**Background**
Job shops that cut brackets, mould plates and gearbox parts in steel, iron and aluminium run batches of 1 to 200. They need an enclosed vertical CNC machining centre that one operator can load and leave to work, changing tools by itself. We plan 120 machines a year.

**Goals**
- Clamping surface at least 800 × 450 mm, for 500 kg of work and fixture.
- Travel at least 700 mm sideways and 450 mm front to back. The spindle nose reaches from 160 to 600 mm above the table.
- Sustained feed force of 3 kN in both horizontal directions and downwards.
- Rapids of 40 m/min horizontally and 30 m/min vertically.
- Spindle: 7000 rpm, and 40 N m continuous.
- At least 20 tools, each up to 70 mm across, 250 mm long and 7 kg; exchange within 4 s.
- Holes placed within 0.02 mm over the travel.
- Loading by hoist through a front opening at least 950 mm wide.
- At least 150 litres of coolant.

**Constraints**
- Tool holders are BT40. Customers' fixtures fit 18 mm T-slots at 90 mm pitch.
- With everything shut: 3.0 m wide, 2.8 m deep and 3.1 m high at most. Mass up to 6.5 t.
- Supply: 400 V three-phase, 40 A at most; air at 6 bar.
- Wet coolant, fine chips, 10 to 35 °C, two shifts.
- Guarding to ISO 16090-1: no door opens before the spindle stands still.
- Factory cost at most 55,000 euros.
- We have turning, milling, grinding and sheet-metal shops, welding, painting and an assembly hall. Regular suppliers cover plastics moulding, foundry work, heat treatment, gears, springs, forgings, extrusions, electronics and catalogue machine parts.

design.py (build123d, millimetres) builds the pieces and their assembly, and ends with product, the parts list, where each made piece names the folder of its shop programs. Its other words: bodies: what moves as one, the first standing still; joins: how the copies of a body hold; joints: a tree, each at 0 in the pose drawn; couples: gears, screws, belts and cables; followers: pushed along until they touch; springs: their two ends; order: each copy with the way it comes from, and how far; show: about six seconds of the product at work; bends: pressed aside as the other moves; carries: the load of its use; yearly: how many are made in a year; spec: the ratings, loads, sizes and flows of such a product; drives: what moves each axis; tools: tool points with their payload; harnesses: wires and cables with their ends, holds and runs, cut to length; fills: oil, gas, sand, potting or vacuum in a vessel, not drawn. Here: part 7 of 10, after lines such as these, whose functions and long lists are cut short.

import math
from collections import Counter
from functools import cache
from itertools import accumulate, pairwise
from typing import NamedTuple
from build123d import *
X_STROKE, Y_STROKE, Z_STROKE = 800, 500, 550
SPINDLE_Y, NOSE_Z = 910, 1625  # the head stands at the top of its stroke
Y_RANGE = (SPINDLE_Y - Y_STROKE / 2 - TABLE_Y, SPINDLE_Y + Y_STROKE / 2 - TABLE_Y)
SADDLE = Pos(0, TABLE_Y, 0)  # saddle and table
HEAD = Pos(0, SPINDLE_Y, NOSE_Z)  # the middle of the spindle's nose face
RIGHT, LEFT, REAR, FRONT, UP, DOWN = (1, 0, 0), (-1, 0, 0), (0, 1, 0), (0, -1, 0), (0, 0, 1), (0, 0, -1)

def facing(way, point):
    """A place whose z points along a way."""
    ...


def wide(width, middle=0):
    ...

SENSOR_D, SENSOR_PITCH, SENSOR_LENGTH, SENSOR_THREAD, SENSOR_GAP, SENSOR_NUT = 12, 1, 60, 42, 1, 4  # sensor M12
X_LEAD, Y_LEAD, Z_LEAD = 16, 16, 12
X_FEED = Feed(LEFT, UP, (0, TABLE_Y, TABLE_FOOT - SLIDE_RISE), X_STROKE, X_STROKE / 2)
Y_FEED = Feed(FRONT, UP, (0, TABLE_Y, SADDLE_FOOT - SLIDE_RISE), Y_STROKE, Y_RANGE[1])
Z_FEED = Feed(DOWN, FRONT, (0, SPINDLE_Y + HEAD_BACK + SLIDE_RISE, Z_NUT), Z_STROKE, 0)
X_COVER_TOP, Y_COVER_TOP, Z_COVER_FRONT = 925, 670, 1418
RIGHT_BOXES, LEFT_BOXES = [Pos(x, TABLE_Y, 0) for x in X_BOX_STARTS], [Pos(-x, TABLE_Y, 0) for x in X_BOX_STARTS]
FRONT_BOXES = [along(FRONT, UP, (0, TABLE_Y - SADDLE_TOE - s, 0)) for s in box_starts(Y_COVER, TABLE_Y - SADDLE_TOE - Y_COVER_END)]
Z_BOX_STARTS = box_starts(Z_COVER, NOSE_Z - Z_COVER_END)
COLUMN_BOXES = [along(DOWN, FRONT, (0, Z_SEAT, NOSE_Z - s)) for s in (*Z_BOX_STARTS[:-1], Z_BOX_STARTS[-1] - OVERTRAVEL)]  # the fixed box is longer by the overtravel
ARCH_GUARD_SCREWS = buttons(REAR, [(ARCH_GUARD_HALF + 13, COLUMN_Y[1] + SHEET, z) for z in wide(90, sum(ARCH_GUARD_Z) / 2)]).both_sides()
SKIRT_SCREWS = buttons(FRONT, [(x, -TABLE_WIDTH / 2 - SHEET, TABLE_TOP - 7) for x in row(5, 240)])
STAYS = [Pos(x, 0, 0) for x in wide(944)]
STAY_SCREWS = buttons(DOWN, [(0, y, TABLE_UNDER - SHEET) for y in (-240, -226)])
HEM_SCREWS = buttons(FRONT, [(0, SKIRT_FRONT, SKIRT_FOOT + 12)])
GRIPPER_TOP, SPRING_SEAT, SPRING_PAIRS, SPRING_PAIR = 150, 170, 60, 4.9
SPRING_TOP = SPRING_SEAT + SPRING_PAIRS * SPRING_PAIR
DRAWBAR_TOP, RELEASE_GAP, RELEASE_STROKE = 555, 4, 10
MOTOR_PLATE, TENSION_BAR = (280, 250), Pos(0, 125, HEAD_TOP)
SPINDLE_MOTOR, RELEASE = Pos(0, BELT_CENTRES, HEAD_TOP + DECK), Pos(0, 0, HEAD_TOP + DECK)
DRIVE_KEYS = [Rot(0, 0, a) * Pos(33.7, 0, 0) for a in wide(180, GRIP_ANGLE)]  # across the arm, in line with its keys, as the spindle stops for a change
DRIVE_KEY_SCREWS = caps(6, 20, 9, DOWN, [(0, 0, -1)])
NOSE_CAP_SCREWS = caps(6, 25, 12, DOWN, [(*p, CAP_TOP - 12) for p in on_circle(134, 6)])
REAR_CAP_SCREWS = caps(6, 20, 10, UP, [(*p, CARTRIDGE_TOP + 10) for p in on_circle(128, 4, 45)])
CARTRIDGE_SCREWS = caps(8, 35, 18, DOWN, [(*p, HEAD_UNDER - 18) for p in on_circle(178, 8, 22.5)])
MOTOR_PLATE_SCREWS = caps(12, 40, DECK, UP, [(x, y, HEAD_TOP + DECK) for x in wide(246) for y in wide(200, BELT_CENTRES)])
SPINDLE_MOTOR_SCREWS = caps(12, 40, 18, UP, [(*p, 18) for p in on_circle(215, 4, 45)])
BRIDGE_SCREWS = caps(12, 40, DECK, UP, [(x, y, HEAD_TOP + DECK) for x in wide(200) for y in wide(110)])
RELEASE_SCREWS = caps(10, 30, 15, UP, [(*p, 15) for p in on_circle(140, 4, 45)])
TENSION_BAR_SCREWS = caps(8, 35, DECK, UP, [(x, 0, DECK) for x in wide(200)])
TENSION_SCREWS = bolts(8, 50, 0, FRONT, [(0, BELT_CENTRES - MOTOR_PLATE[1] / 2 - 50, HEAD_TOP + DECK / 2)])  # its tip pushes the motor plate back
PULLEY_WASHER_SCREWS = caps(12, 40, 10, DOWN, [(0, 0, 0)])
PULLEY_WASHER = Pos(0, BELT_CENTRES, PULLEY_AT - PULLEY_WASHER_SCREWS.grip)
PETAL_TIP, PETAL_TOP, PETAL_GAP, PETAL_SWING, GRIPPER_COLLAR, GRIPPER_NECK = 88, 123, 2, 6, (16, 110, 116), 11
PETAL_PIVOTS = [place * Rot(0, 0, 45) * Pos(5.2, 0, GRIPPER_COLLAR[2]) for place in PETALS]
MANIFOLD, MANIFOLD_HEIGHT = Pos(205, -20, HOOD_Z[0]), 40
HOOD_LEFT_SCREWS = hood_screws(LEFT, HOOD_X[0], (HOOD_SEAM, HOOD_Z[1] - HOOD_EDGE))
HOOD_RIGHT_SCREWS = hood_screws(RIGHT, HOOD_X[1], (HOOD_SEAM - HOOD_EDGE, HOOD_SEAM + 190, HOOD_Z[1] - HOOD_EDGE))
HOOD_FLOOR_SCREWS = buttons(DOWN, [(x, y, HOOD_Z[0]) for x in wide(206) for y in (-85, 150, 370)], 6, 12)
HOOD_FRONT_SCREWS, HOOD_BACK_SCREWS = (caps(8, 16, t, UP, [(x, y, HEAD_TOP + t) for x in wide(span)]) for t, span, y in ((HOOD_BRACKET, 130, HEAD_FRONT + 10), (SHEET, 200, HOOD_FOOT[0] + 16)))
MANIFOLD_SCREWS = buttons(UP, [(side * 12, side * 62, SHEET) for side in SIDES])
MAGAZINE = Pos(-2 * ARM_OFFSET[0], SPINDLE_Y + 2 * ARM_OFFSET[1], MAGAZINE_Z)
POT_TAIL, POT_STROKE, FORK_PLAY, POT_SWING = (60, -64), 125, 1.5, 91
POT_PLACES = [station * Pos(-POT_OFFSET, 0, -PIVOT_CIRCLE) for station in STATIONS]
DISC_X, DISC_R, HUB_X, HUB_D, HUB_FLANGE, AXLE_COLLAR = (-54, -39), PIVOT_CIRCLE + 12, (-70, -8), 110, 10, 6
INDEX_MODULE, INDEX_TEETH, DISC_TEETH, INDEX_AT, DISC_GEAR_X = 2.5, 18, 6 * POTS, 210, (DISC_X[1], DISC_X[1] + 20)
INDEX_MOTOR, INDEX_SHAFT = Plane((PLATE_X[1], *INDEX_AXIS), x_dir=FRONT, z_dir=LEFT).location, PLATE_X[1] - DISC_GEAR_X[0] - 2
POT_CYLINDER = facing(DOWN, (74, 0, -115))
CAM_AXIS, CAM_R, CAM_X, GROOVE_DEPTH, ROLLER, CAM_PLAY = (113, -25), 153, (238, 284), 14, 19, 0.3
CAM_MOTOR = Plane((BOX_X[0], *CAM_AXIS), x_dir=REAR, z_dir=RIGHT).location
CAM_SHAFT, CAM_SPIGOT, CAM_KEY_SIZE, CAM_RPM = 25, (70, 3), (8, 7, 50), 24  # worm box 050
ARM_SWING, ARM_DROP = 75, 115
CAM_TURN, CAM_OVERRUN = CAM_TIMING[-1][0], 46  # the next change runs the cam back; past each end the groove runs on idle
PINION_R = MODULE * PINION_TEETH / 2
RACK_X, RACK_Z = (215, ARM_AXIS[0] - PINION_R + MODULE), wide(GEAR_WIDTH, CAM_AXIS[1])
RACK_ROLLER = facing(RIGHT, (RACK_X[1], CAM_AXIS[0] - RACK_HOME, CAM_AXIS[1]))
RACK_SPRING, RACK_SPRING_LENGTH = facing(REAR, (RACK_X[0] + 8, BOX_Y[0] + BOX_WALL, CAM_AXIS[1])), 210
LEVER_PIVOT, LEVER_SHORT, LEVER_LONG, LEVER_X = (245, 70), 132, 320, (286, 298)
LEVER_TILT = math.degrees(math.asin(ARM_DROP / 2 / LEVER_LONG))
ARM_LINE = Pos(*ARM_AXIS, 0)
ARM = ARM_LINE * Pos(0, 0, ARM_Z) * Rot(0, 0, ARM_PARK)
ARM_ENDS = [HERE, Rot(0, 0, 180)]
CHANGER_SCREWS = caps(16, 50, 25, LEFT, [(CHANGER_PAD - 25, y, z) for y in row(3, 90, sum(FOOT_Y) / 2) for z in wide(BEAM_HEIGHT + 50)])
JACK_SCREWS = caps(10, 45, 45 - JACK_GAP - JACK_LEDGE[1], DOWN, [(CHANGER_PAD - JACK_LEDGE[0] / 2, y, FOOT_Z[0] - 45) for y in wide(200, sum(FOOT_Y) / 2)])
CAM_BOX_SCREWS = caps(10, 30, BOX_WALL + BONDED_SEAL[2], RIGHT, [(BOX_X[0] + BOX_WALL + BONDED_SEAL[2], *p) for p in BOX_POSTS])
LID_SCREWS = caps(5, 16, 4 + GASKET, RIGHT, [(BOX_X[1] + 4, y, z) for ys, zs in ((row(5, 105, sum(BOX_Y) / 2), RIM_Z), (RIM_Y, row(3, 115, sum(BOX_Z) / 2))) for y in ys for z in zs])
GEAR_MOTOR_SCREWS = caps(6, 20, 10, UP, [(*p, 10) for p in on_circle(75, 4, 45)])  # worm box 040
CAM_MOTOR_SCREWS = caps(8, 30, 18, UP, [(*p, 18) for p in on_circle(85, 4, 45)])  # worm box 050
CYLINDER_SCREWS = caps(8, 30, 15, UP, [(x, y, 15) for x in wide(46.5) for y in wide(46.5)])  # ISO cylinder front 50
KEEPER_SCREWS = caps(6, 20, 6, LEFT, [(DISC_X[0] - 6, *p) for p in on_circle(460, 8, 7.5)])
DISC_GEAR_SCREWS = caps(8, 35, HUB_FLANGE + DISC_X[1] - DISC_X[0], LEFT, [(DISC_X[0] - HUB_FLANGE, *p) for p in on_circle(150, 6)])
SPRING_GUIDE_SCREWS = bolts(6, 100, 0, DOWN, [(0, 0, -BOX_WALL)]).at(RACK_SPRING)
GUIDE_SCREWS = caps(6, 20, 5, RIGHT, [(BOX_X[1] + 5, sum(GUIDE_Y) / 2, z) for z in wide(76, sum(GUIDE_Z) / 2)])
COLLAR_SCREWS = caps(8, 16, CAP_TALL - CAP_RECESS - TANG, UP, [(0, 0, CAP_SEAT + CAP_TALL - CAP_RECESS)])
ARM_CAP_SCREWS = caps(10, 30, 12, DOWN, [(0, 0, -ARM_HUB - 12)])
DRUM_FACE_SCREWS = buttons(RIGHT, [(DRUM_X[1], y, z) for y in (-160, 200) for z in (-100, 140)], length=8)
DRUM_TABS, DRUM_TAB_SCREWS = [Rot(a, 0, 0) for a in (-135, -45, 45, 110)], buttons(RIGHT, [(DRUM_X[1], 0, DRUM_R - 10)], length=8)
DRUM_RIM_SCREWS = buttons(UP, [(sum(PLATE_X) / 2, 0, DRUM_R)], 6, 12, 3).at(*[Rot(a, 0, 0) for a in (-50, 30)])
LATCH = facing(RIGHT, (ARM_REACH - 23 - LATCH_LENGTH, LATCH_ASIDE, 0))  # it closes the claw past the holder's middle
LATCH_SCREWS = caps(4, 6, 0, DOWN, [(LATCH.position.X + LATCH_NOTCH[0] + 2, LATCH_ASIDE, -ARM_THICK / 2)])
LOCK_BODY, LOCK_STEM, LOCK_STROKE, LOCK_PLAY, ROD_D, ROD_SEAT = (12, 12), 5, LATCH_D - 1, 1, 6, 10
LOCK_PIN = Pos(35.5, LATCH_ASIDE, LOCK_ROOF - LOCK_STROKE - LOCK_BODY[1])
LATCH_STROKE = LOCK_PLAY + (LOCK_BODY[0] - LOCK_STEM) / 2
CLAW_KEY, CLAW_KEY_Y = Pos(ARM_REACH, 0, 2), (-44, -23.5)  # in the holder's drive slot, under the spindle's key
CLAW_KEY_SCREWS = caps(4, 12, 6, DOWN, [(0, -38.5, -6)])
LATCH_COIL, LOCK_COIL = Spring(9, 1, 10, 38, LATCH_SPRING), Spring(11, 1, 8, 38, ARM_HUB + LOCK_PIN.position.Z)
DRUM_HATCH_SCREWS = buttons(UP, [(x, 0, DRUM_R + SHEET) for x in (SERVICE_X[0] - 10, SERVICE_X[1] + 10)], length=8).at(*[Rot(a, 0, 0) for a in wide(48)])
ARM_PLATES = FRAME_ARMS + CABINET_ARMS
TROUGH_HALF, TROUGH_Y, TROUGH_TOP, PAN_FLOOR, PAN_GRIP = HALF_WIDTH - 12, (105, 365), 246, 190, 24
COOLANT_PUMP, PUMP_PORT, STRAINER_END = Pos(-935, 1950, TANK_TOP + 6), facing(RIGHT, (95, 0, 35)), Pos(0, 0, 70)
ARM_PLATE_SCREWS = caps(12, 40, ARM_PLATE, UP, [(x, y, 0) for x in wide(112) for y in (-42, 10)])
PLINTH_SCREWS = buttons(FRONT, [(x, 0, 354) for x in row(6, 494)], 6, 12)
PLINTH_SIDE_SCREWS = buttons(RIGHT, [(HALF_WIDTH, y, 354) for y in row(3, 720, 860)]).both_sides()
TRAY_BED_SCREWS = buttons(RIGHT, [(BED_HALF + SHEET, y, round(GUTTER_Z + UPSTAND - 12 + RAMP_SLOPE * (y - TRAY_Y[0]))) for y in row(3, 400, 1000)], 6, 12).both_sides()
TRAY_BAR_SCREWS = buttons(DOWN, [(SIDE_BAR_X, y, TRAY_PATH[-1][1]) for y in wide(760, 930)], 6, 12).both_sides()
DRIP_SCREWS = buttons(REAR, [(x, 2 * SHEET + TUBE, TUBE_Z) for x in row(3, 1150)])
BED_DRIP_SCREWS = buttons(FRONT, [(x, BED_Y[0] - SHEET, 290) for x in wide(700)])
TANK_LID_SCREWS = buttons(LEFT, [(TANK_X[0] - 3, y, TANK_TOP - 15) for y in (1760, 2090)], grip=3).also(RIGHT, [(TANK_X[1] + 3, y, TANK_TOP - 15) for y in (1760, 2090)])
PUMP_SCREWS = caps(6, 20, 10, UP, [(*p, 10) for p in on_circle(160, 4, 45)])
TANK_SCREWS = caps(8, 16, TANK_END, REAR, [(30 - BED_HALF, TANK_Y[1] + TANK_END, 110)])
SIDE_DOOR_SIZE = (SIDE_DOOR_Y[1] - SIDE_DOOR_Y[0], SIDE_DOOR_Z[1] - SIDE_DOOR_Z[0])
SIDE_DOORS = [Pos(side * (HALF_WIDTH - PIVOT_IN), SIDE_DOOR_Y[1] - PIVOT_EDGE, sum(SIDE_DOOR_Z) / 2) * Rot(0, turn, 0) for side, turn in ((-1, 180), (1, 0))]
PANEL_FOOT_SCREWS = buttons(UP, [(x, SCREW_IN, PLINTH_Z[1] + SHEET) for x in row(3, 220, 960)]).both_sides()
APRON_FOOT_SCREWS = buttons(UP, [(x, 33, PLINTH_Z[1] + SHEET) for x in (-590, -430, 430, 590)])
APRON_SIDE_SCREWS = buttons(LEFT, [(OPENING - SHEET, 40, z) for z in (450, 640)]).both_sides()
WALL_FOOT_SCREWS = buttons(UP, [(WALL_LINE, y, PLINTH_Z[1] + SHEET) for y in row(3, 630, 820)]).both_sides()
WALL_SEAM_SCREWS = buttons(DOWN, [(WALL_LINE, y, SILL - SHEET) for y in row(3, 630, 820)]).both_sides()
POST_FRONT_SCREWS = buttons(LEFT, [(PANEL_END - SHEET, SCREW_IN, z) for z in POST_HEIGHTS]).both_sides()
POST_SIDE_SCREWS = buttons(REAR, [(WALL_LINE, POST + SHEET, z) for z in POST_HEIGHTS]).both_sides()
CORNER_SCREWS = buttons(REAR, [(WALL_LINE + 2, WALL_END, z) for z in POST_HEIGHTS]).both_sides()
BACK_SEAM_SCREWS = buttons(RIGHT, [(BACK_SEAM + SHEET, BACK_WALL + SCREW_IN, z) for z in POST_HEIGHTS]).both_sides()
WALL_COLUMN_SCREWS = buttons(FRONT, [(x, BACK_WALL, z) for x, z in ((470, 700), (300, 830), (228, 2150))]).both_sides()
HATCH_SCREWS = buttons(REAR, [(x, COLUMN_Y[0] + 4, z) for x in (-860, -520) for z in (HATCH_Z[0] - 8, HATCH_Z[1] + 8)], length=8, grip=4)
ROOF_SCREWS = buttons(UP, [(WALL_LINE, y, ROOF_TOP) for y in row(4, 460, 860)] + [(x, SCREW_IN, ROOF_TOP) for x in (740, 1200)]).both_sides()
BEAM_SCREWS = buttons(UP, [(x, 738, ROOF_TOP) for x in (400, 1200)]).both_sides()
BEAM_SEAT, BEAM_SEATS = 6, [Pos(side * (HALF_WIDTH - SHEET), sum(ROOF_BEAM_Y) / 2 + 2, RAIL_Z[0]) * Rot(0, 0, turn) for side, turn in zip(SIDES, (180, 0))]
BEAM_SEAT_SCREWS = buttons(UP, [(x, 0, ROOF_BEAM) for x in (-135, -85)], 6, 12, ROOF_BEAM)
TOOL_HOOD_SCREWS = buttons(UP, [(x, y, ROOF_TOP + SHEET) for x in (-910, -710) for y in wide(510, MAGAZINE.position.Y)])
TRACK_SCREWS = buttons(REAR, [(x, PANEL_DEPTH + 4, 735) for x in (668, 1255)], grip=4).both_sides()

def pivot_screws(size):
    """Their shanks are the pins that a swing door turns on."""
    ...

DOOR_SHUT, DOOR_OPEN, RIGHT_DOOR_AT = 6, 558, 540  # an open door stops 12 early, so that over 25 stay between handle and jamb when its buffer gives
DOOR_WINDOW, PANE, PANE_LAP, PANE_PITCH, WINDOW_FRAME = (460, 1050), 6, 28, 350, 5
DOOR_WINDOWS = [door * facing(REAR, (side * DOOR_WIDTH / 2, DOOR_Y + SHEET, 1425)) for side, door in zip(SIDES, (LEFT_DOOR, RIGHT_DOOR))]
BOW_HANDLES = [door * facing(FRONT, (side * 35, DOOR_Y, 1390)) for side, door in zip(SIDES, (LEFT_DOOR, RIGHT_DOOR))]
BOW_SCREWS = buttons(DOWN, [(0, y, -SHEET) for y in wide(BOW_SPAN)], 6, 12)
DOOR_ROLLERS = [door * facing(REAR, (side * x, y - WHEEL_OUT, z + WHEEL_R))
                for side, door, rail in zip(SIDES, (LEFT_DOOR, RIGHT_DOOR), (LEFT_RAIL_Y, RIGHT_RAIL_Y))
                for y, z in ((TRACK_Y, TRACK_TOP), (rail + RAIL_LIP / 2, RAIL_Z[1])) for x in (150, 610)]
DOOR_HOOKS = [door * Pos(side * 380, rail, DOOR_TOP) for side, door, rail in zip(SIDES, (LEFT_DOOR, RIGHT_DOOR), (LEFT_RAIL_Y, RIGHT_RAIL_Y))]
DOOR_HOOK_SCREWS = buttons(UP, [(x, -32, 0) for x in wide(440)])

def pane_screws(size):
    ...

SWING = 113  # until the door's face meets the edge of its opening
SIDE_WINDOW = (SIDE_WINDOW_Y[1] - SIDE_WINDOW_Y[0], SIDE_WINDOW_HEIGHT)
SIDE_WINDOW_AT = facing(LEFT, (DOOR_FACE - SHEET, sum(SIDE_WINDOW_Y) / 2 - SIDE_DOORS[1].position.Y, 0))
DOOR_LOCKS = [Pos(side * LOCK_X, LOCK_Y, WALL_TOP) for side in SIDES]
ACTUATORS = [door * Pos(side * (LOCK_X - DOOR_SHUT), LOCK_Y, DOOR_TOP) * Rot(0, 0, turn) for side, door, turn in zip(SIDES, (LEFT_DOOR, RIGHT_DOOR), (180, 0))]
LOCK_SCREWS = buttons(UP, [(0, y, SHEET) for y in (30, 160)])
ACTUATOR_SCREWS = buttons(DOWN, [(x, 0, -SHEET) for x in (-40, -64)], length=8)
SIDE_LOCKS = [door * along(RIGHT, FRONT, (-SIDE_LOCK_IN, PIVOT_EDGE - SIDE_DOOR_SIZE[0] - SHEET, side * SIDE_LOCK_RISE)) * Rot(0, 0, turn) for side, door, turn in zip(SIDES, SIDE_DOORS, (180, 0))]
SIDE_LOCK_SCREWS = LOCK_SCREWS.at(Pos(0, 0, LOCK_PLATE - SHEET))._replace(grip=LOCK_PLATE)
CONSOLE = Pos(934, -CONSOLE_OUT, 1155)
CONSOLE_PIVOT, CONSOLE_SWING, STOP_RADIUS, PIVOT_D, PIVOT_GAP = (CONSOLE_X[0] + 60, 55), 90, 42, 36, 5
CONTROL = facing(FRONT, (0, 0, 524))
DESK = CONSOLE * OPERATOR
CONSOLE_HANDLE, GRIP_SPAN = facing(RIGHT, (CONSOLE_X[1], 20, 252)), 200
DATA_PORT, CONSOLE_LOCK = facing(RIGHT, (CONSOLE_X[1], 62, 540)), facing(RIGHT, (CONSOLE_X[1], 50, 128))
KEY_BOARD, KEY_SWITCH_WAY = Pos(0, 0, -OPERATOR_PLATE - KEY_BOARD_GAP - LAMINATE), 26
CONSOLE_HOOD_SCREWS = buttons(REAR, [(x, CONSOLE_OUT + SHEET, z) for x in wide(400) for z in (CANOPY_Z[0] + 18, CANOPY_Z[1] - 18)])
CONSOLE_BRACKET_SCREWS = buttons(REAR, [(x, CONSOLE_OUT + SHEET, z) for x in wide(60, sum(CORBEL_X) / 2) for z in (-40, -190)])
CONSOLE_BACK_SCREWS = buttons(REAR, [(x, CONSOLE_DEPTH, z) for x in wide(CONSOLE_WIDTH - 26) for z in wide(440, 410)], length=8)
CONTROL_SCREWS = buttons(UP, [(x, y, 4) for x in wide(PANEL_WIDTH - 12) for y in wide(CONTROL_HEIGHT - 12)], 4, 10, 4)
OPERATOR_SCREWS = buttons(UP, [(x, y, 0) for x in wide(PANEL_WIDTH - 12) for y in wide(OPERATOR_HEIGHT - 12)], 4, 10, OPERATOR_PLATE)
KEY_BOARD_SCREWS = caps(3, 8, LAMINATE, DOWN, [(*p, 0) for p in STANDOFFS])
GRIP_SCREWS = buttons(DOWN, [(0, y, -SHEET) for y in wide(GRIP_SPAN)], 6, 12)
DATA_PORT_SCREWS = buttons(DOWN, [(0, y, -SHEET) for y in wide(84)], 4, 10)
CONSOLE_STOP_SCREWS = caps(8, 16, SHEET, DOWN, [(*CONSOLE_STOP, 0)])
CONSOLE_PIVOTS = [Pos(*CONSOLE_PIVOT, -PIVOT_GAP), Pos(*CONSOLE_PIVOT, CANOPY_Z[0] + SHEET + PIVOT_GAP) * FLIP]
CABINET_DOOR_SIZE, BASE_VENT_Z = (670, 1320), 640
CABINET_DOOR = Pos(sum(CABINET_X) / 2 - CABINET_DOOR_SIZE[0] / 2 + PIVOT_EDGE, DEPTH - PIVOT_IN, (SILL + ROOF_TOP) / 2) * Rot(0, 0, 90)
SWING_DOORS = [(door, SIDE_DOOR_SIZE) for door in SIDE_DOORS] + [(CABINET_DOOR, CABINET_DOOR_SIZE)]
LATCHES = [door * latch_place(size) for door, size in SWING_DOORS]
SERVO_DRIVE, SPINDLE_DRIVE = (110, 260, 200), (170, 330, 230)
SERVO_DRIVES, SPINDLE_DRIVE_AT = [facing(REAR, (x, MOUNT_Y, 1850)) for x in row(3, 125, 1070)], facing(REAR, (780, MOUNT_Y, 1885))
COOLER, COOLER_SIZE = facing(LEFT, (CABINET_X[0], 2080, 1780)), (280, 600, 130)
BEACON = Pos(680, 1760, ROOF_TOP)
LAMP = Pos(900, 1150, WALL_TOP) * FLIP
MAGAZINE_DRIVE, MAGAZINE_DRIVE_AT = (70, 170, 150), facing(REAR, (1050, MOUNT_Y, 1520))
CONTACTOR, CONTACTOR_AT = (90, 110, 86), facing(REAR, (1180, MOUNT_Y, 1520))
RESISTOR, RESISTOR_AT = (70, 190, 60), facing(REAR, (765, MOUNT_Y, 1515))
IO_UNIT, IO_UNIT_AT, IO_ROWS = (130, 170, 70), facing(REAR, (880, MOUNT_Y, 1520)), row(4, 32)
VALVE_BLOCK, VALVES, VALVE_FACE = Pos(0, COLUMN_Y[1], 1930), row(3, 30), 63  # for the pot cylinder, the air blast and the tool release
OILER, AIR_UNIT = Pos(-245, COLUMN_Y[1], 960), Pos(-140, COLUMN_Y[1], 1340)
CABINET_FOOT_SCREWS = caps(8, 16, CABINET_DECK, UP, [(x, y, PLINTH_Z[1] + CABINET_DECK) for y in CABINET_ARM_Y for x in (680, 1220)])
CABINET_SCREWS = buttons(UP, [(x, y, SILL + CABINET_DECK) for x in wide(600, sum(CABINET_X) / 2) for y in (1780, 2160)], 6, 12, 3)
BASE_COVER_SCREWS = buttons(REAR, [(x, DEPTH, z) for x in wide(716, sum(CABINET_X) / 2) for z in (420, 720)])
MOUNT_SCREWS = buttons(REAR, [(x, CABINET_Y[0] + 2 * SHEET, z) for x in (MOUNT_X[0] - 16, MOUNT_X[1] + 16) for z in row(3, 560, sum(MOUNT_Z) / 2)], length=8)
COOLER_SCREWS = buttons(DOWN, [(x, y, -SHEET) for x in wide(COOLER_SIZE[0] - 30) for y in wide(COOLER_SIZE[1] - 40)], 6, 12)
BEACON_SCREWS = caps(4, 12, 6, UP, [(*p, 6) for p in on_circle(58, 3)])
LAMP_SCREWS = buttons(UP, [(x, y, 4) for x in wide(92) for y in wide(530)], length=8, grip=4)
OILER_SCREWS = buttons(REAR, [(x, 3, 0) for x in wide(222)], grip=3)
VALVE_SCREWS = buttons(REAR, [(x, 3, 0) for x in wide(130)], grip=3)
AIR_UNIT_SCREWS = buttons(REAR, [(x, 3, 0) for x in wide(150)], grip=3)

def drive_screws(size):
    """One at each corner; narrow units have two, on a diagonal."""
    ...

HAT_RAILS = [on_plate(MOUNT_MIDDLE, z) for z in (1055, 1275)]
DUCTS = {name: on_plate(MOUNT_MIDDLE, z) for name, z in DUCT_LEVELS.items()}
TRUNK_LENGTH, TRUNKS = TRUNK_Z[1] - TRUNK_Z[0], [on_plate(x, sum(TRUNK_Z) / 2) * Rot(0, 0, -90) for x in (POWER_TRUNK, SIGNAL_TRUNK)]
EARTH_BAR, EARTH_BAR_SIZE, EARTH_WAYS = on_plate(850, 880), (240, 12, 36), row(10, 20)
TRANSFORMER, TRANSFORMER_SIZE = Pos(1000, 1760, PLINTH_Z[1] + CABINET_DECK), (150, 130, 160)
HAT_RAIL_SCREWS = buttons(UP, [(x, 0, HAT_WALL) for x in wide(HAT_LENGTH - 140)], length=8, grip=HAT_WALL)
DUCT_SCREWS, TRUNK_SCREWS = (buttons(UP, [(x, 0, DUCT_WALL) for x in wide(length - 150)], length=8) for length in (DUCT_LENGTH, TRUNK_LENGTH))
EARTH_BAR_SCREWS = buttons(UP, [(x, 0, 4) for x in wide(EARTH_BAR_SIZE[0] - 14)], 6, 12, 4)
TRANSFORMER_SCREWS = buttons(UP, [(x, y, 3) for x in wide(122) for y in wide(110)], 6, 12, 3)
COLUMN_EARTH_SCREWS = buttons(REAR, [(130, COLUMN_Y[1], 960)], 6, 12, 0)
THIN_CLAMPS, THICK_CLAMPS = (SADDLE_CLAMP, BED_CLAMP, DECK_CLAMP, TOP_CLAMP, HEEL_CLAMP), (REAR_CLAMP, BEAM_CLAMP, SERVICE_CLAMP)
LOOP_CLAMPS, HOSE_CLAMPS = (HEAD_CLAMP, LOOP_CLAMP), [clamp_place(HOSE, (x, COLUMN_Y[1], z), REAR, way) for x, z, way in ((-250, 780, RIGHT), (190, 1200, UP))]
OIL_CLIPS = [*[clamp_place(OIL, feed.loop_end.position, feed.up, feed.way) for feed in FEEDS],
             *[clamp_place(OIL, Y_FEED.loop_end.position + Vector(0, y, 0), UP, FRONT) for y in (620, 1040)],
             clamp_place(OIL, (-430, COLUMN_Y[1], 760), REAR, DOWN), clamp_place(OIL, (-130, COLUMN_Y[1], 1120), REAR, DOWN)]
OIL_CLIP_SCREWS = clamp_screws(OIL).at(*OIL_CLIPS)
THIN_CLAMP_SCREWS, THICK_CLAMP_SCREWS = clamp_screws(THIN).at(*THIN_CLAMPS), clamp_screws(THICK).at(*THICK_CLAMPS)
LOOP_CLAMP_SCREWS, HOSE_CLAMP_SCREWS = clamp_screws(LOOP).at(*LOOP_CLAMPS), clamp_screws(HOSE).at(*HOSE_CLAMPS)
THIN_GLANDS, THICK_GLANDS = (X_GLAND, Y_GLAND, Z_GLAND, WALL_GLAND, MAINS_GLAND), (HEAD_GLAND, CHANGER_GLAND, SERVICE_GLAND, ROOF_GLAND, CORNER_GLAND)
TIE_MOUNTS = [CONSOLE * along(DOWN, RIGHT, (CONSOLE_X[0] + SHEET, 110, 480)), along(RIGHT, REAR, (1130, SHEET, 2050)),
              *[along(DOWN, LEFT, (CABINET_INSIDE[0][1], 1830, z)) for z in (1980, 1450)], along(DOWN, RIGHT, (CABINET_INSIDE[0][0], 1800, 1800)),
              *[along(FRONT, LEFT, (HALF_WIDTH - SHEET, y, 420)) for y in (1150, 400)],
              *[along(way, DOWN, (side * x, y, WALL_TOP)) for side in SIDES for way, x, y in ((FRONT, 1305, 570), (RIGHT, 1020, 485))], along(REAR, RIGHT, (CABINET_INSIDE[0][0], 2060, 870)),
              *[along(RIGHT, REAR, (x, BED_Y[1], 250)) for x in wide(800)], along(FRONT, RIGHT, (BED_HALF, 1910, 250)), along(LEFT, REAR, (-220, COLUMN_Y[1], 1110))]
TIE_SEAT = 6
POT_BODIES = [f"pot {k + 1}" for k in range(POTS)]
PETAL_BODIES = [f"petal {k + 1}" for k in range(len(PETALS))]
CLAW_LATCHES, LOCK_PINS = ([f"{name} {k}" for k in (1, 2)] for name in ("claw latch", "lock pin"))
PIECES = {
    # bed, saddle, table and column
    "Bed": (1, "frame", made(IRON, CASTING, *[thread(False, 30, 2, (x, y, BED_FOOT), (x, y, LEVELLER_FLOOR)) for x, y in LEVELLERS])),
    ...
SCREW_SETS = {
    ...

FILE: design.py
    "Arch guard screw": ("frame", ARCH_GUARD_SCREWS),
    "Skirt screw": ("table", SKIRT_SCREWS.at(SADDLE)),
    "Stay screw": ("table", STAY_SCREWS.at(*STAYS).at(SADDLE)),
    "Skirt hem screw": ("table", HEM_SCREWS.at(*STAYS).at(SADDLE)),
    # head and spindle
    "Drive key screw": ("spindle", DRIVE_KEY_SCREWS.at(*DRIVE_KEYS).at(HEAD)),
    "Nose cap screw": ("head", NOSE_CAP_SCREWS.at(HEAD)),
    "Rear cap screw": ("head", REAR_CAP_SCREWS.at(HEAD)),
    "Cartridge screw": ("head", CARTRIDGE_SCREWS.at(HEAD)),
    "Motor plate screw": ("head", MOTOR_PLATE_SCREWS.at(HEAD)),
    "Tension bar screw": ("head", TENSION_BAR_SCREWS.at(HEAD * TENSION_BAR)),
    "Tension screw": ("head", TENSION_SCREWS.at(HEAD)),
    "Spindle motor screw": ("head", SPINDLE_MOTOR_SCREWS.at(HEAD * SPINDLE_MOTOR)),
    "Pulley washer screw": ("spindle motor", PULLEY_WASHER_SCREWS.at(HEAD * PULLEY_WASHER)),
    "Bridge screw": ("head", BRIDGE_SCREWS.at(HEAD)),
    "Release cylinder screw": ("head", RELEASE_SCREWS.at(HEAD * RELEASE)),
    # head cover
    "Head cover floor screw": ("head", HOOD_FLOOR_SCREWS.at(HEAD)),
    "Head cover front screw": ("head", HOOD_FRONT_SCREWS.at(HEAD)),
    "Head cover back screw": ("head", HOOD_BACK_SCREWS.at(HEAD)),
    "Head cover left screw": ("head", HOOD_LEFT_SCREWS.at(HEAD)),
    "Head cover right screw": ("head", HOOD_RIGHT_SCREWS.at(HEAD)),
    "Manifold screw": ("head", MANIFOLD_SCREWS.at(HEAD * MANIFOLD)),
    # tool magazine
    "Changer screw": ("frame", CHANGER_SCREWS.at(MAGAZINE)),
    "Keeper screw": ("disc", KEEPER_SCREWS.at(MAGAZINE)),
    "Disc gear screw": ("disc", DISC_GEAR_SCREWS.at(MAGAZINE)),
    "Index motor screw": ("frame", GEAR_MOTOR_SCREWS.at(MAGAZINE * INDEX_MOTOR)),
    "Pot cylinder screw": ("frame", CYLINDER_SCREWS.at(MAGAZINE * POT_CYLINDER)),
    "Drum face screw": ("frame", DRUM_FACE_SCREWS.at(MAGAZINE)),
    "Drum rim screw": ("frame", DRUM_RIM_SCREWS.at(MAGAZINE)),
    "Drum hatch screw": ("frame", DRUM_HATCH_SCREWS.at(MAGAZINE)),
    # cam box and arm
    "Spring guide screw": ("frame", SPRING_GUIDE_SCREWS.at(MAGAZINE)),
    "Cam box screw": ("frame", CAM_BOX_SCREWS.at(MAGAZINE)),
    "Cam motor screw": ("frame", CAM_MOTOR_SCREWS.at(MAGAZINE * CAM_MOTOR)),
    "Arm guide screw": ("frame", GUIDE_SCREWS.at(MAGAZINE)),
    "Jack screw": ("frame", JACK_SCREWS.at(MAGAZINE)),
    "Drum tab screw": ("frame", DRUM_TAB_SCREWS.at(*DRUM_TABS).at(MAGAZINE)),
    "Lid screw": ("frame", LID_SCREWS.at(MAGAZINE)),
    "Collar screw": ("arm", COLLAR_SCREWS.at(MAGAZINE * ARM_LINE)),
    "Arm cap screw": ("arm", ARM_CAP_SCREWS.at(MAGAZINE * ARM)),
    "Arm latch screw": ("arm", LATCH_SCREWS.at(*ARM_ENDS).at(MAGAZINE * ARM)),
    "Claw key screw": ("arm", CLAW_KEY_SCREWS.at(CLAW_KEY).at(*ARM_ENDS).at(MAGAZINE * ARM)),
    # base frame, plinth, trays and tank
    "Arm plate screw": ("frame", ARM_PLATE_SCREWS.at(*ARM_PLATES)),
    "Plinth screw": ("frame", PLINTH_SCREWS),
    "Plinth side screw": ("frame", PLINTH_SIDE_SCREWS),
    "Tray bed screw": ("frame", TRAY_BED_SCREWS),
    "Tray bar screw": ("frame", TRAY_BAR_SCREWS),
    "Drip sheet screw": ("frame", DRIP_SCREWS),
    "Bed drip screw": ("frame", BED_DRIP_SCREWS),
    "Tank lid screw": ("frame", TANK_LID_SCREWS),
    "Pump screw": ("frame", PUMP_SCREWS.at(COOLANT_PUMP)),
    "Tank screw": ("frame", TANK_SCREWS),
    # walls and roof
    "Panel foot screw": ("frame", PANEL_FOOT_SCREWS),
    "Apron foot screw": ("frame", APRON_FOOT_SCREWS),
    "Apron side screw": ("frame", APRON_SIDE_SCREWS),
    "Wall foot screw": ("frame", WALL_FOOT_SCREWS),
    "Wall seam screw": ("frame", WALL_SEAM_SCREWS),
    "Post front screw": ("frame", POST_FRONT_SCREWS),
    "Post side screw": ("frame", POST_SIDE_SCREWS),
    "Back corner screw": ("frame", CORNER_SCREWS),
    "Back seam screw": ("frame", BACK_SEAM_SCREWS),
    "Back wall screw": ("frame", WALL_COLUMN_SCREWS),
    "Hatch screw": ("frame", HATCH_SCREWS),
    "Roof screw": ("frame", ROOF_SCREWS),
    "Beam screw": ("frame", BEAM_SCREWS),
    "Beam seat screw": ("frame", BEAM_SEAT_SCREWS.at(*BEAM_SEATS)),
    "Tool hood screw": ("frame", TOOL_HOOD_SCREWS),
    "Track screw": ("frame", TRACK_SCREWS),
    # sliding doors
    "Door hook screw": (["left door", "right door"], DOOR_HOOK_SCREWS.at(*DOOR_HOOKS)),
    "Door pane screw": (["left door", "right door"], pane_screws(DOOR_WINDOW).at(*DOOR_WINDOWS)),
    "Bow handle screw": (["left door", "right door"], BOW_SCREWS.at(*BOW_HANDLES)),
    # side doors
    "Side pane screw": (["left side door", "right side door"], pane_screws(SIDE_WINDOW).at(SIDE_WINDOW_AT).at(*SIDE_DOORS)),
    "Side pivot screw": ("frame", pivot_screws(SIDE_DOOR_SIZE).at(*SIDE_DOORS)),
    # door interlocks
    "Lock screw": ("frame", LOCK_SCREWS.at(*DOOR_LOCKS)),
    "Side lock screw": ("frame", SIDE_LOCK_SCREWS.at(*SIDE_LOCKS)),
    "Actuator screw": (["left door", "right door"], ACTUATOR_SCREWS.at(*ACTUATORS)),
    # console
    "Canopy screw": ("frame", CONSOLE_HOOD_SCREWS.at(CONSOLE)),
    "Corbel screw": ("frame", CONSOLE_BRACKET_SCREWS.at(CONSOLE)),
    "Console back screw": ("console", CONSOLE_BACK_SCREWS.at(CONSOLE)),
    "Control screw": ("console", CONTROL_SCREWS.at(CONSOLE * CONTROL)),
    "Operator plate screw": ("console", OPERATOR_SCREWS.at(DESK)),
    "Key board screw": ("console", KEY_BOARD_SCREWS.at(DESK * KEY_BOARD)),
    "Console handle screw": ("console", GRIP_SCREWS.at(CONSOLE * CONSOLE_HANDLE)),
    "Data port screw": ("console", DATA_PORT_SCREWS.at(CONSOLE * DATA_PORT)),
    "Console stop screw": ("console", CONSOLE_STOP_SCREWS.at(CONSOLE)),
    # cabinet and services
    "Cabinet pivot screw": ("frame", pivot_screws(CABINET_DOOR_SIZE).at(CABINET_DOOR)),
    "Cabinet foot screw": ("frame", CABINET_FOOT_SCREWS),
    "Cabinet screw": ("frame", CABINET_SCREWS),
    "Base cover screw": ("frame", BASE_COVER_SCREWS),

    "Mounting plate screw": ("frame", MOUNT_SCREWS),
    "Servo amplifier screw": ("frame", drive_screws(SERVO_DRIVE).at(*SERVO_DRIVES)),
    "Spindle amplifier screw": ("frame", drive_screws(SPINDLE_DRIVE).at(SPINDLE_DRIVE_AT)),
    "Heat exchanger screw": ("frame", COOLER_SCREWS.at(COOLER)),
    "Beacon screw": ("frame", BEACON_SCREWS.at(BEACON)),
    "Lamp screw": ("frame", LAMP_SCREWS.at(LAMP)),
    "Oiler screw": ("frame", OILER_SCREWS.at(OILER)),
    "Air unit screw": ("frame", AIR_UNIT_SCREWS.at(AIR_UNIT)),
    "Valve block screw": ("frame", VALVE_SCREWS.at(VALVE_BLOCK)),
    "Magazine amplifier screw": ("frame", drive_screws(MAGAZINE_DRIVE).at(MAGAZINE_DRIVE_AT)),
    "Contactor screw": ("frame", drive_screws(CONTACTOR).at(CONTACTOR_AT)),
    "Resistor screw": ("frame", drive_screws(RESISTOR).at(RESISTOR_AT)),
    "IO unit screw": ("frame", drive_screws(IO_UNIT).at(IO_UNIT_AT)),
    # switchgear
    "Hat rail screw": ("frame", HAT_RAIL_SCREWS.at(*HAT_RAILS)),
    "Duct screw": ("frame", DUCT_SCREWS.at(*DUCTS.values())),
    "Trunk screw": ("frame", TRUNK_SCREWS.at(*TRUNKS)),
    "Earth bar screw": ("frame", EARTH_BAR_SCREWS.at(EARTH_BAR)),
    "Transformer screw": ("frame", TRANSFORMER_SCREWS.at(TRANSFORMER)),
    "Column earth screw": ("frame", COLUMN_EARTH_SCREWS),
    # cable ways
    "Thin clamp screw": (["saddle", *["frame"] * 4], THIN_CLAMP_SCREWS),
    "Thick clamp screw": ("frame", THICK_CLAMP_SCREWS),
    "Loop clamp screw": (["head", "frame"], LOOP_CLAMP_SCREWS),
    "Hose clamp screw": ("frame", HOSE_CLAMP_SCREWS),
    "Oil clip screw": (["saddle", *["frame"] * (len(OIL_CLIPS) - 1)], OIL_CLIP_SCREWS),
}

# Bought articles that serve in several places; their copies are numbered through.
ARTICLES = {
    "Guide block 45": ("Y block", "Z block"),
    "Ball nut 40x16": ("X ball nut", "Y ball nut"),
    "Feed motor case": ("X motor case", "Y motor case"),
    "Feed motor shaft": ("X motor shaft", "Y motor shaft"),
    "Dowel 8x40": ("Housing dowel", "Changer dowel", "Pot pin"),
    "Dowel 5x20": ("Cam box dowel", "Lid dowel"),
    "Hose fitting": ("Manifold fitting", "Pump fitting"),
    "Plain bush": ("Lid bush", "Lever bush"),
    "Thin nut M8": ("Roller nut", "Pivot nut"),
    "Fixing nut M22": ("Latch nut", "Large device nut"),
    "Cycle button body": ("Start button body", "Hold button body"),
    "Power button body": ("On button body", "Off button body"),
    "Switch key": ("Key switch key", "Console lock key"),
}


def screws_of(piece):
    return [copy for _, screws in SCREW_SETS.values() if screws.piece() == piece for copy in screws.copies()]


def article(name):
    return SCREW_SETS[name][1].piece() if name in SCREW_SETS else next((shared for shared, uses in ARTICLES.items() if name in uses), name)


def copy_names():
    counts = {name: count for name, (count, _, _) in PIECES.items()} | {name: len(screws.places) for name, (_, screws) in SCREW_SETS.items()}
    names, used = {}, Counter()
    for name, count in counts.items():
        piece = article(name)
        names[name] = [f"{piece}-{used[piece] + k + 1}" for k in range(count)]
        names |= {f"{name}-{k}": [copy] for k, copy in enumerate(names[name], 1)}
        used[piece] += count
    return names


COPIES = copy_names()


def every(*names):
    """The copies of these pieces or sets of screws; a name with its number, or a group, stands for itself."""
    return [copy for name in names for copy in COPIES.get(name, [name])]


def share(name, k, parts):
    count = len(COPIES[name]) // parts
    return COPIES[name][k * count:(k + 1) * count]


def bodies():
    found = {"frame": []}
    for name, (*_, owners, _) in (PIECES | SCREW_SETS).items():
        owners = [owners] if isinstance(owners, str) else owners
        for k, body in enumerate(owners):
            found.setdefault(body, []).extend(share(name, k, len(owners)))
    return found


def joined(how, first, *others):
    return [[copy, every(first)[0], how] for copy in every(*others)]


def paired(how, first, second):
    return [[a, b, how] for a, b in zip(every(first), every(second))]


# ---------------------------------------------------------------- joins
JOINS = [
    *joined("press", "Table", "Table plug"),
    *joined("press", "Bed", "Column dowel"),
    *[join for k, base in enumerate(("Saddle", "Bed", "Column")) for join in joined("press", base, *share("Housing dowel", k, 3))],
    *[join for k, a in enumerate("XYZ", 1) for join in (
        *joined("press", f"{a} ball screw", *share("Screw bearing inner", k - 1, 3)), *joined("clamp", f"Coupling-{k}", f"{a} ball screw", f"{a} motor shaft"))],
    *paired("glue", "End buffer", "Bearing cap"),
    *joined("press", "Spindle shaft", "Front bearing inner", "Rear bearing inner"),
    *joined("press", "Disc axle", "Magazine frame", "Disc bearing inner"),
    *paired("press", "Pot pin", "Tool pot"),
    *joined("press", "Index pinion", "Index motor shaft"),
    *joined("press", "Cam box", "Arm bush", "Rod seal", "Lid dowel"),
    *joined("press", "Lift lever", "Lever bush"),
    *joined("press", "Cam box lid", "Lever pin", "Lid bush"),
    *joined("press", "Cam motor shaft", "Cam disc", "Lift cam"),
    *joined("clamp", "Arm locking ring", "Arm shaft", "Changer arm"),
    *joined("press", "Column", "Changer dowel"),
    *joined("press", "Magazine frame", "Cam box dowel"),
    *joined("weld", "Drum shell", "Drum tab"),
    # MIG fillet welds
    *[join for k, arm in enumerate(every("Frame arm", "Cabinet arm"), 1) for join in joined("weld", arm, f"Arm plate-{k}", f"Tube cap-{k}")],
    *joined("weld", "Front bar", "Corner gusset"),
    *joined("weld", "Head cover front", "Head cover front bracket"),
    *joined("weld", "Left side bar", "Corner gusset-1", "Tube cap-1", "Tube cap-2"),
    *joined("weld", "Right side bar", "Corner gusset-2", "Tube cap-3", "Tube cap-4"),
    *joined("weld", "Toe liner", "Plinth front", "Toe back"),
    *joined("weld", "Left tray", "Tray end-1", "Tray ramp-1"), *joined("weld", "Right tray", "Tray end-2", "Tray ramp-2"),
    *paired("weld", "Wash pipe", "Tray end"),
    *joined("weld", "Coolant tank", "Tank end", "Tank front", "Tank wheel"),
    *joined("weld", "Tank front", "Tank spigot"),
    *joined("weld", "Trough drain", "Chip trough", "Trough end-1", "Tank skid-1"),
    *joined("weld", "Chip trough", "Trough end-2", "Tank skid-2"),
    *joined("weld", "Roof beam", "Rail carrier", "Door rail-2"),
    *joined("weld", "Rail carrier", "Door rail-1"),
    *joined("weld", "Door track", "Stop block"),
    ["Door lug-1", "Left door leaf-1", "weld"], ["Door lug-2", "Right door leaf-1", "weld"],
    *joined("weld", "Console canopy", "Canopy cheek", "Console pivot-2"),
    *joined("weld", "Gun holster", "Console corbel", "Corbel cheek", "Console pivot-1"),
    *joined("weld", "Console corbel", "Corbel cheek"),
    *joined("weld", "Console shell", "Console pocket", "Console doubler"),
    *joined("weld", "Cabinet base", "Base top", "Base floor"),
    *joined("weld", "Cabinet shell", "Cabinet top", "Cabinet floor", "Cabinet frame"),
    *joined("weld", "Cabinet frame", "Cabinet door surround", "Cabinet door jamb"),
    *joined("weld", "Left upper wall", "Side door surround-1", "Side door jamb-1", "Beam seat-1"),
    *joined("weld", "Right upper wall", "Side door surround-2", "Side door jamb-2", "Beam seat-2"),
    *paired("weld", "Lock plate", "Side door jamb"), *paired("weld", "Lock blade", "Side door"),
    # spot welds
    *joined("weld", "Back hatch", "Hatch frame"),
    *joined("weld", "Chip pan-1", "Chip pan-2", "Pan grip"),
    ["Jamb strip-1", "Left front panel-1", "weld"], ["Jamb strip-2", "Right front panel-1", "weld"],
    *joined("weld", "Left back wall", "Changer recess"),
    *joined("weld", "Left door stile", "Left door leaf", "Left door top", "Door tongue"),
    *joined("weld", "Right door stile", "Right door leaf", "Right door top", "Door lap"),
    ["Door window frame-1", "Left door leaf-1", "weld"], ["Door window frame-2", "Right door leaf-1", "weld"],
    *paired("weld", "Side window frame", "Side door"),
    *joined("weld", "Right upper wall", "Cable trough"),
    *joined("weld", "Cabinet door", "Earth stud"),
    # clips, adhesive pads and solder
    *[join for k, rail in enumerate(every("Hat rail")) for join in joined("clamp", rail, *share("End stop", k, 2))],
    *[[lid, duct, "snap"] for lid, duct in zip(every("Duct lid", "Trunk lid"), every(*DUCTS, "Trunk duct"))],
    *joined("press", "Isolator body", "Isolator handle"),
    ["Grommet-1", "Right front panel-1", "snap"], ["Grommet-2", "Right back corner-1", "snap"],
    ["Spigot seal-1", "Trough drain-1", "snap"], ["Tank screen-1", "Coolant tank-1", "rests"], *paired("crimp", "Wash elbow", "Wash pipe"),
    *[[mount, wall, "glue"] for mount, wall in zip(every("Tie mount"), every("Console shell", "Right front panel", *["Cabinet shell"] * 3, *["Right lower wall"] * 2, *["Left roof"] * 2, *["Right roof"] * 2, "Cabinet shell", *["Bed"] * 3, "Column"))],
    *joined("glue", "Right front panel", "Jamb clip"),
    *paired("glue", "Side door seal", "Side door"), *joined("glue", "Cabinet door", "Cabinet door seal"), *joined("glue", "Base cover", "Filter mat"),
    *joined("magnet", "Console corbel", "Handwheel magnet"),
    *joined("glue", "Operator plate", "Key caps"),
    *joined("solder", "Key board", "Red key", "Yellow key"),
]


# ---------------------------------------------------------------- joints and drives
def joint(name, kind, on, moves, place, axis, span=None, **more):
    return {"name": name, "type": kind, "on": on, "moves": moves, "at": list(place.position), "axis": list(axis)} | ({"range": list(span)} if span else {}) | more


def feed_drive(axis, lead, torque, speed, brake=False):
    thrust = round(torque * 2 * math.pi * 0.9 / (lead / 1000))
    return {"joint": f"{axis.lower()} axis", "by": every(f"{axis} motor case", f"{axis} motor shaft"), "rated": thrust, "peak": 3 * thrust, "speed": speed, "brake": brake}


SWING_NAMES = [("left side door", "left latch"), ("right side door", "right latch"), ("cabinet door", "cabinet latch")]
JOINTS = [
    joint("y axis", "slide", "frame", "saddle", Y_FEED.seat, REAR, Y_RANGE),
    joint("x axis", "slide", "saddle", "table", X_FEED.seat, RIGHT, wide(X_STROKE)),
    joint("z axis", "slide", "frame", "head", Z_FEED.seat, UP, (-Z_STROKE, 0)),
    joint("x screw", "hinge", "saddle", "x screw", X_FEED.origin, X_FEED.way),
    joint("y screw", "hinge", "frame", "y screw", Y_FEED.origin, Y_FEED.way),
    joint("z screw", "hinge", "frame", "z screw", Z_FEED.origin, Z_FEED.way),
    joint("spindle", "hinge", "head", "spindle", HEAD, DOWN),
    joint("spindle motor", "hinge", "head", "spindle motor", HEAD * SPINDLE_MOTOR, DOWN),
    joint("tool release", "slide", "head", "release piston", HEAD * RELEASE, DOWN, (0, RELEASE_GAP + RELEASE_STROKE)),
    joint("drawbar", "slide", "spindle", "drawbar", HEAD * Pos(0, 0, SPRING_SEAT), DOWN, (0, RELEASE_STROKE)),
    *[joint(petal, "hinge", "drawbar", petal, HEAD * place, -place.y_axis.direction, (0, PETAL_SWING)) for petal, place in zip(PETAL_BODIES, PETAL_PIVOTS)],
    joint("magazine index", "hinge", "frame", "index pinion", MAGAZINE * INDEX_MOTOR, RIGHT),
    joint("magazine disc", "hinge", "frame", "disc", MAGAZINE * Pos(DISC_X[1], 0, 0), LEFT),
    joint("pot cylinder", "slide", "frame", "pot fork", MAGAZINE * POT_CYLINDER, UP, (0, POT_STROKE)),
    # The fork tips the pot that is down; the others are caught between their heels on the disc and their tails on the frame.
    *[joint(f"{pot} tilt", "hinge", "disc", pot, MAGAZINE * place, -place.y_axis.direction, (0, POT_SWING)) for pot, place in zip(POT_BODIES, POT_PLACES)],
    joint("tool change", "hinge", "frame", "cam", MAGAZINE * CAM_MOTOR, RIGHT, (0, CAM_TURN), after={"pot cylinder": POT_STROKE}),
    joint("arm rack", "slide", "frame", "rack", MAGAZINE * RACK_ROLLER, FRONT, (0, PINION_R * math.radians(ARM_SWING + 180))),
    joint("arm turn", "hinge", "frame", "pinion", MAGAZINE * ARM_LINE * Pos(0, 0, RACK_Z[0]), UP),
    joint("lift lever", "hinge", "frame", "lever", MAGAZINE * Pos(LEVER_X[0], *LEVER_PIVOT), RIGHT, (0, 2 * LEVER_TILT)),
    joint("arm drop", "slide", "pinion", "arm", MAGAZINE * ARM_LINE * Pos(0, 0, RACK_Z[0]), DOWN, (0, ARM_DROP)),
    *[joint(latch, "slide", "arm", latch, MAGAZINE * ARM * end * LATCH, -(ARM * end).x_axis.direction, (0, LATCH_STROKE)) for latch, end in zip(CLAW_LATCHES, ARM_ENDS)],
    *[joint(pin, "slide", "arm", pin, MAGAZINE * ARM * end * LOCK_PIN, UP, (0, LOCK_STROKE)) for pin, end in zip(LOCK_PINS, ARM_ENDS)],
    joint("left door", "slide", "frame", "left door", DOOR_ROLLERS[0], RIGHT, (0, DOOR_OPEN - DOOR_SHUT)),
    joint("right door", "slide", "frame", "right door", DOOR_ROLLERS[4], LEFT, (RIGHT_DOOR_AT - DOOR_OPEN, RIGHT_DOOR_AT - DOOR_SHUT)),
    *[joint(door, "hinge", "frame", door, place, place.z_axis.direction, (0, SWING), after={latch: 90}) for (door, latch), (place, _) in zip(SWING_NAMES, SWING_DOORS)],
    *[joint(latch, "hinge", door, latch, place, place.z_axis.direction) for (door, latch), place in zip(SWING_NAMES, LATCHES)],
    joint("console", "hinge", "frame", "console", CONSOLE * CONSOLE_PIVOTS[0], DOWN, (0, CONSOLE_SWING)),
    joint("chip pan", "slide", "frame", "chip pan", Pos(0, sum(TROUGH_Y) / 2, TROUGH_TOP), LEFT, (0, TROUGH_HALF), comes_out=True),
    *[joint(f"{hand} cover {box}", "slide", on, f"{hand} cover {box}", place * Pos(0, 0, X_COVER_TOP), RIGHT, wide(X_STROKE / 3))
      for hand, places in (("right", RIGHT_BOXES), ("left", LEFT_BOXES)) for box, on, place in (("B", "table", places[1]), ("C", f"{hand} cover B", places[2]))],
    joint("front cover B", "slide", "saddle", "front cover B", FRONT_BOXES[1] * Pos(0, 0, Y_COVER_TOP), FRONT, [end / 2 for end in Y_RANGE]),
    joint("column cover B", "slide", "head", "column cover B", COLUMN_BOXES[1], UP, (0, Z_STROKE - Z_BOX_STARTS[2])),
    joint("column cover C", "slide", "column cover B", "column cover C", COLUMN_BOXES[2], UP, (0, Z_BOX_STARTS[1])),
]
COUPLES = [
    *[{"follows": f"{a.lower()} screw", "drive": f"{a.lower()} axis", "ratio": 360 / lead, "between": every(f"{a} ball screw", f"{a} ball nut"), "unit": True} for a, lead in zip("XYZ", (X_LEAD, Y_LEAD, Z_LEAD))],
    {"follows": "spindle motor", "drive": "spindle", "between": every("Motor pulley", "Spindle pulley"), "belt": "Spindle belt-1"},
    {"follows": "magazine disc", "drive": "magazine index", "ratio": INDEX_TEETH / DISC_TEETH, "between": every("Disc gear", "Index pinion")},
    {"follows": "arm turn", "drive": "arm rack", "ratio": math.degrees(1 / PINION_R), "between": every("Arm pinion", "Arm rack")},
    # The scissor link inside a bought cover shares the travel evenly among its boxes.
    *[{"follows": f"{hand.lower()} cover {box}", "drive": "x axis", "ratio": -1 / 3, "between": every(f"{hand} cover {box}", f"{hand} cover A"), "unit": True} for hand in ("Right", "Left") for box in "BC"],
    {"follows": "front cover B", "drive": "y axis", "ratio": 1 / 2, "between": every("Front cover B", "Front cover A"), "unit": True},
]
FOLLOWERS = [
    {"joint": "drawbar", "between": every("Drawbar", "Release piston"), "toward": -1},
    *[{"joint": petal, "between": [copy, "Spindle shaft-1"], "toward": 1} for petal, copy in zip(PETAL_BODIES, every("Gripper petal"))],
    *[{"joint": f"{pot} tilt", "between": [copy, "Pot fork-1"], "pushed": True} for pot, copy in zip(POT_BODIES, every("Tool pot"))],
    {"joint": "arm rack", "between": every("Cam roller-3", "Cam disc"), "toward": -1, "runs_on": ROLLER},  # its spring runs it on to the groove's inner flank
    {"joint": "lift lever", "between": ["Cam roller-1", "Lift cam-1"], "toward": 1},
    {"joint": "arm drop", "between": ["Collar cap-1", "Cam roller-2"], "toward": 1},
    *[{"joint": pin, "between": [copy, "Cam box-1"], "toward": 1} for pin, copy in zip(LOCK_PINS, every("Lock pin"))],
    {"joint": "column cover B", "between": every("Column cover B", "Z cover bracket"), "toward": -1},
    {"joint": "column cover C", "between": every("Column cover C", "Z cover bracket"), "toward": -1},
]
SPRINGS = [
    {"copy": "Disc spring stack-1", "from": ["spindle", [0, SPINDLE_Y, NOSE_Z + SPRING_SEAT]], "to": ["drawbar", [0, SPINDLE_Y, NOSE_Z + SPRING_TOP]]},
    {"copy": "Rack spring-1", "from": ["frame", list((MAGAZINE * RACK_SPRING).position)], "to": ["rack", list((MAGAZINE * RACK_SPRING * Pos(0, 0, RACK_SPRING_LENGTH)).position)]},
    *[{"copy": copy, "from": ["arm", list((MAGAZINE * ARM * end * place * Pos(0, 0, -coil.fitted)).position)], "to": [body, list((MAGAZINE * ARM * end * place).position)]}
      for name, coil, place, moved in (("Latch spring", LATCH_COIL, LATCH, CLAW_LATCHES), ("Lock spring", LOCK_COIL, LOCK_PIN, LOCK_PINS)) for copy, body, end in zip(every(name), moved, ARM_ENDS)],
]
CUTTING_FORCE = 3000
DRIVES = [
    feed_drive("X", X_LEAD, 14.3, 800),
    feed_drive("Y", Y_LEAD, 14.3, 800),
    feed_drive("Z", Z_LEAD, 14.3, 600, brake=True),
    {"joint": "spindle", "by": every("Spindle motor case", "Spindle motor shaft"), "rated": 48, "peak": 70, "speed": 8000 * 6},
    {"joint": "tool release", "by": every("Release cylinder", "Release piston"), "rated": 25000, "peak": 25000, "speed": 50},
    {"joint": "magazine index", "by": every("Index motor case", "Index motor shaft"), "rated": 27, "peak": 60, "speed": 100 * 6, "brake": True},
    {"joint": "pot cylinder", "by": every("Pot cylinder", "Pot piston"), "rated": 980, "peak": 980, "speed": 250},
    {"joint": "tool change", "by": every("Cam motor case", "Cam motor shaft"), "rated": 70, "peak": 120, "speed": CAM_RPM * 6, "brake": True},
]


# ---------------------------------------------------------------- wiring
# Supplies
#   400 V three-phase, 25 kVA connected (37 A), fused 40 A in the shop: main switch, feed block 1, main contactor (the stop button drops it, once the spindle is braked), feed block 2; 10 mm2, and 6 mm2 on to the breakers
#   230 V, 4 A: feed block 1, control breaker 1, transformer in the cabinet's base, control breaker 2, feed block 3 with its earthed neutral; 1.5 mm2
#   24 V DC, 10 A: power supply and fuse block, 4 A a way at most;  5 V, 0.2 A: from the control
#   earth: from the earth bar to each amplifier, the transformer, feed block 3, the contactors, the column and the cabinet door
# Loads: their drive or input, and their cable
#   spindle motor 11 kW: spindle breaker and amplifier, 4x6 screened and encoder cable;  its fan 60 W: 4x0.75; both in the head's conduit loop
#   X, Y and Z motors 3 kW: axis breaker and amplifiers, 4x1.5 screened and encoder cable (X in the saddle's conduit loop);  Z brake 24 V: safety unit, 2x0.75
#   magazine servo 400 W with brake: 230 V and its own amplifier, 6x0.75 screened and encoder cable;  cam motor 550 W with brake: motor breaker 1 and reversing contactor, 4x1
#   coolant pump 750 W: motor breaker 2 and pump contactor, 4x1;  way oiler 25 W and heat exchanger 70 W: feed block 3, 3x0.75
#   valves for tool release, air blast and pot cylinder, and beacon: I/O unit, 4x0.5;  work lamp 24 W: fuse block, 2x0.5
#   control 60 W: fuse block, 3x1; its bus runs through the amplifiers to the I/O unit
#   stop, on and off buttons and set-up lock: safety unit, 12x0.34;  the four door locks: safety unit, 6x0.34
#   safety unit: coil of the main contactor, and safe torque off of all five amplifiers, 0.75 mm2
#   a safety stop first brakes the spindle (1.7 s from 8000 rpm); contactor and torque go off at standstill, or after 2.5 s. If the mains fail, it brakes into the resistor, 2.5 mm2
#   the locks are spring-locked, and get current to release only while both standstill outputs of the spindle amplifier are on
#   the Z brake is spring-applied; two contacts of the safety unit in series lift it only while the Z amplifier reports that it holds the head, and open 0.3 s before the torque goes off
#   clamp, pot, cam and arm sensors, release button, oil level and pressure, coolant level and air pressure: I/O unit, 0.34 mm2
#   handwheel: 5 V input of the control, 12x0.14 screened;  keys, selectors, start and hold buttons: key board, eight wires to the control
def point(place, x=0, y=0, z=0):
    return list((place * Pos(x, y, z)).position)


def socket(copy, plug, place, at, out, **more):
    """A plug on a unit; at and out are in the unit's own coordinates."""
    mouth = place * facing(out, at)
    pins = mouth.z_axis.direction.cross(Vector(more.get("exit", mouth.x_axis.direction)))
    return {"on": every(copy)[0], "by": plug, "at": point(mouth), "out": list(mouth.z_axis.direction), "row": list(pins)} | more


def drive_socket(copy, plug, place, size, level):
    return socket(copy, plug, place, (size[0] / 4, level * size[1] / 4, size[2]), UP, fitted_in_place=True, keyed=f"label: {copy}")


def sensor_socket(k, place, **more):
    return socket(f"Sensor-{k}", "M12 4", place, (0, 0, -SENSOR_LENGTH), DOWN, fitted_in_place=True, keyed=f"label: sensor {k}", **more)


def clamp_hold(place):
    kinds = {"Thin conduit": THIN_CLAMPS, "Thick conduit": THICK_CLAMPS, "Loop conduit": LOOP_CLAMPS, "Hose": HOSE_CLAMPS}
    copy = next(f"{name} clamp-{places.index(place) + 1}" for name, places in kinds.items() if place in places)
    return {"by": copy, "at": point(place), "along": list(place.x_axis.direction)}


def gland_hold(place):
    name, places = ("Thin", THIN_GLANDS) if place in THIN_GLANDS else ("Thick", THICK_GLANDS)
    return {"by": f"{name} conduit gland-{places.index(place) + 1}", "at": point(place, z=10), "along": list(place.z_axis.direction)}


def tie_hold(copy, place, rise):
    return {"tie": copy, "at": point(place, z=rise), "along": list(place.x_axis.direction)}


def mount_hold(k, bundle):
    return tie_hold(f"Tie mount-{k}", TIE_MOUNTS[k - 1], TIE_SEAT + bundle / 2)
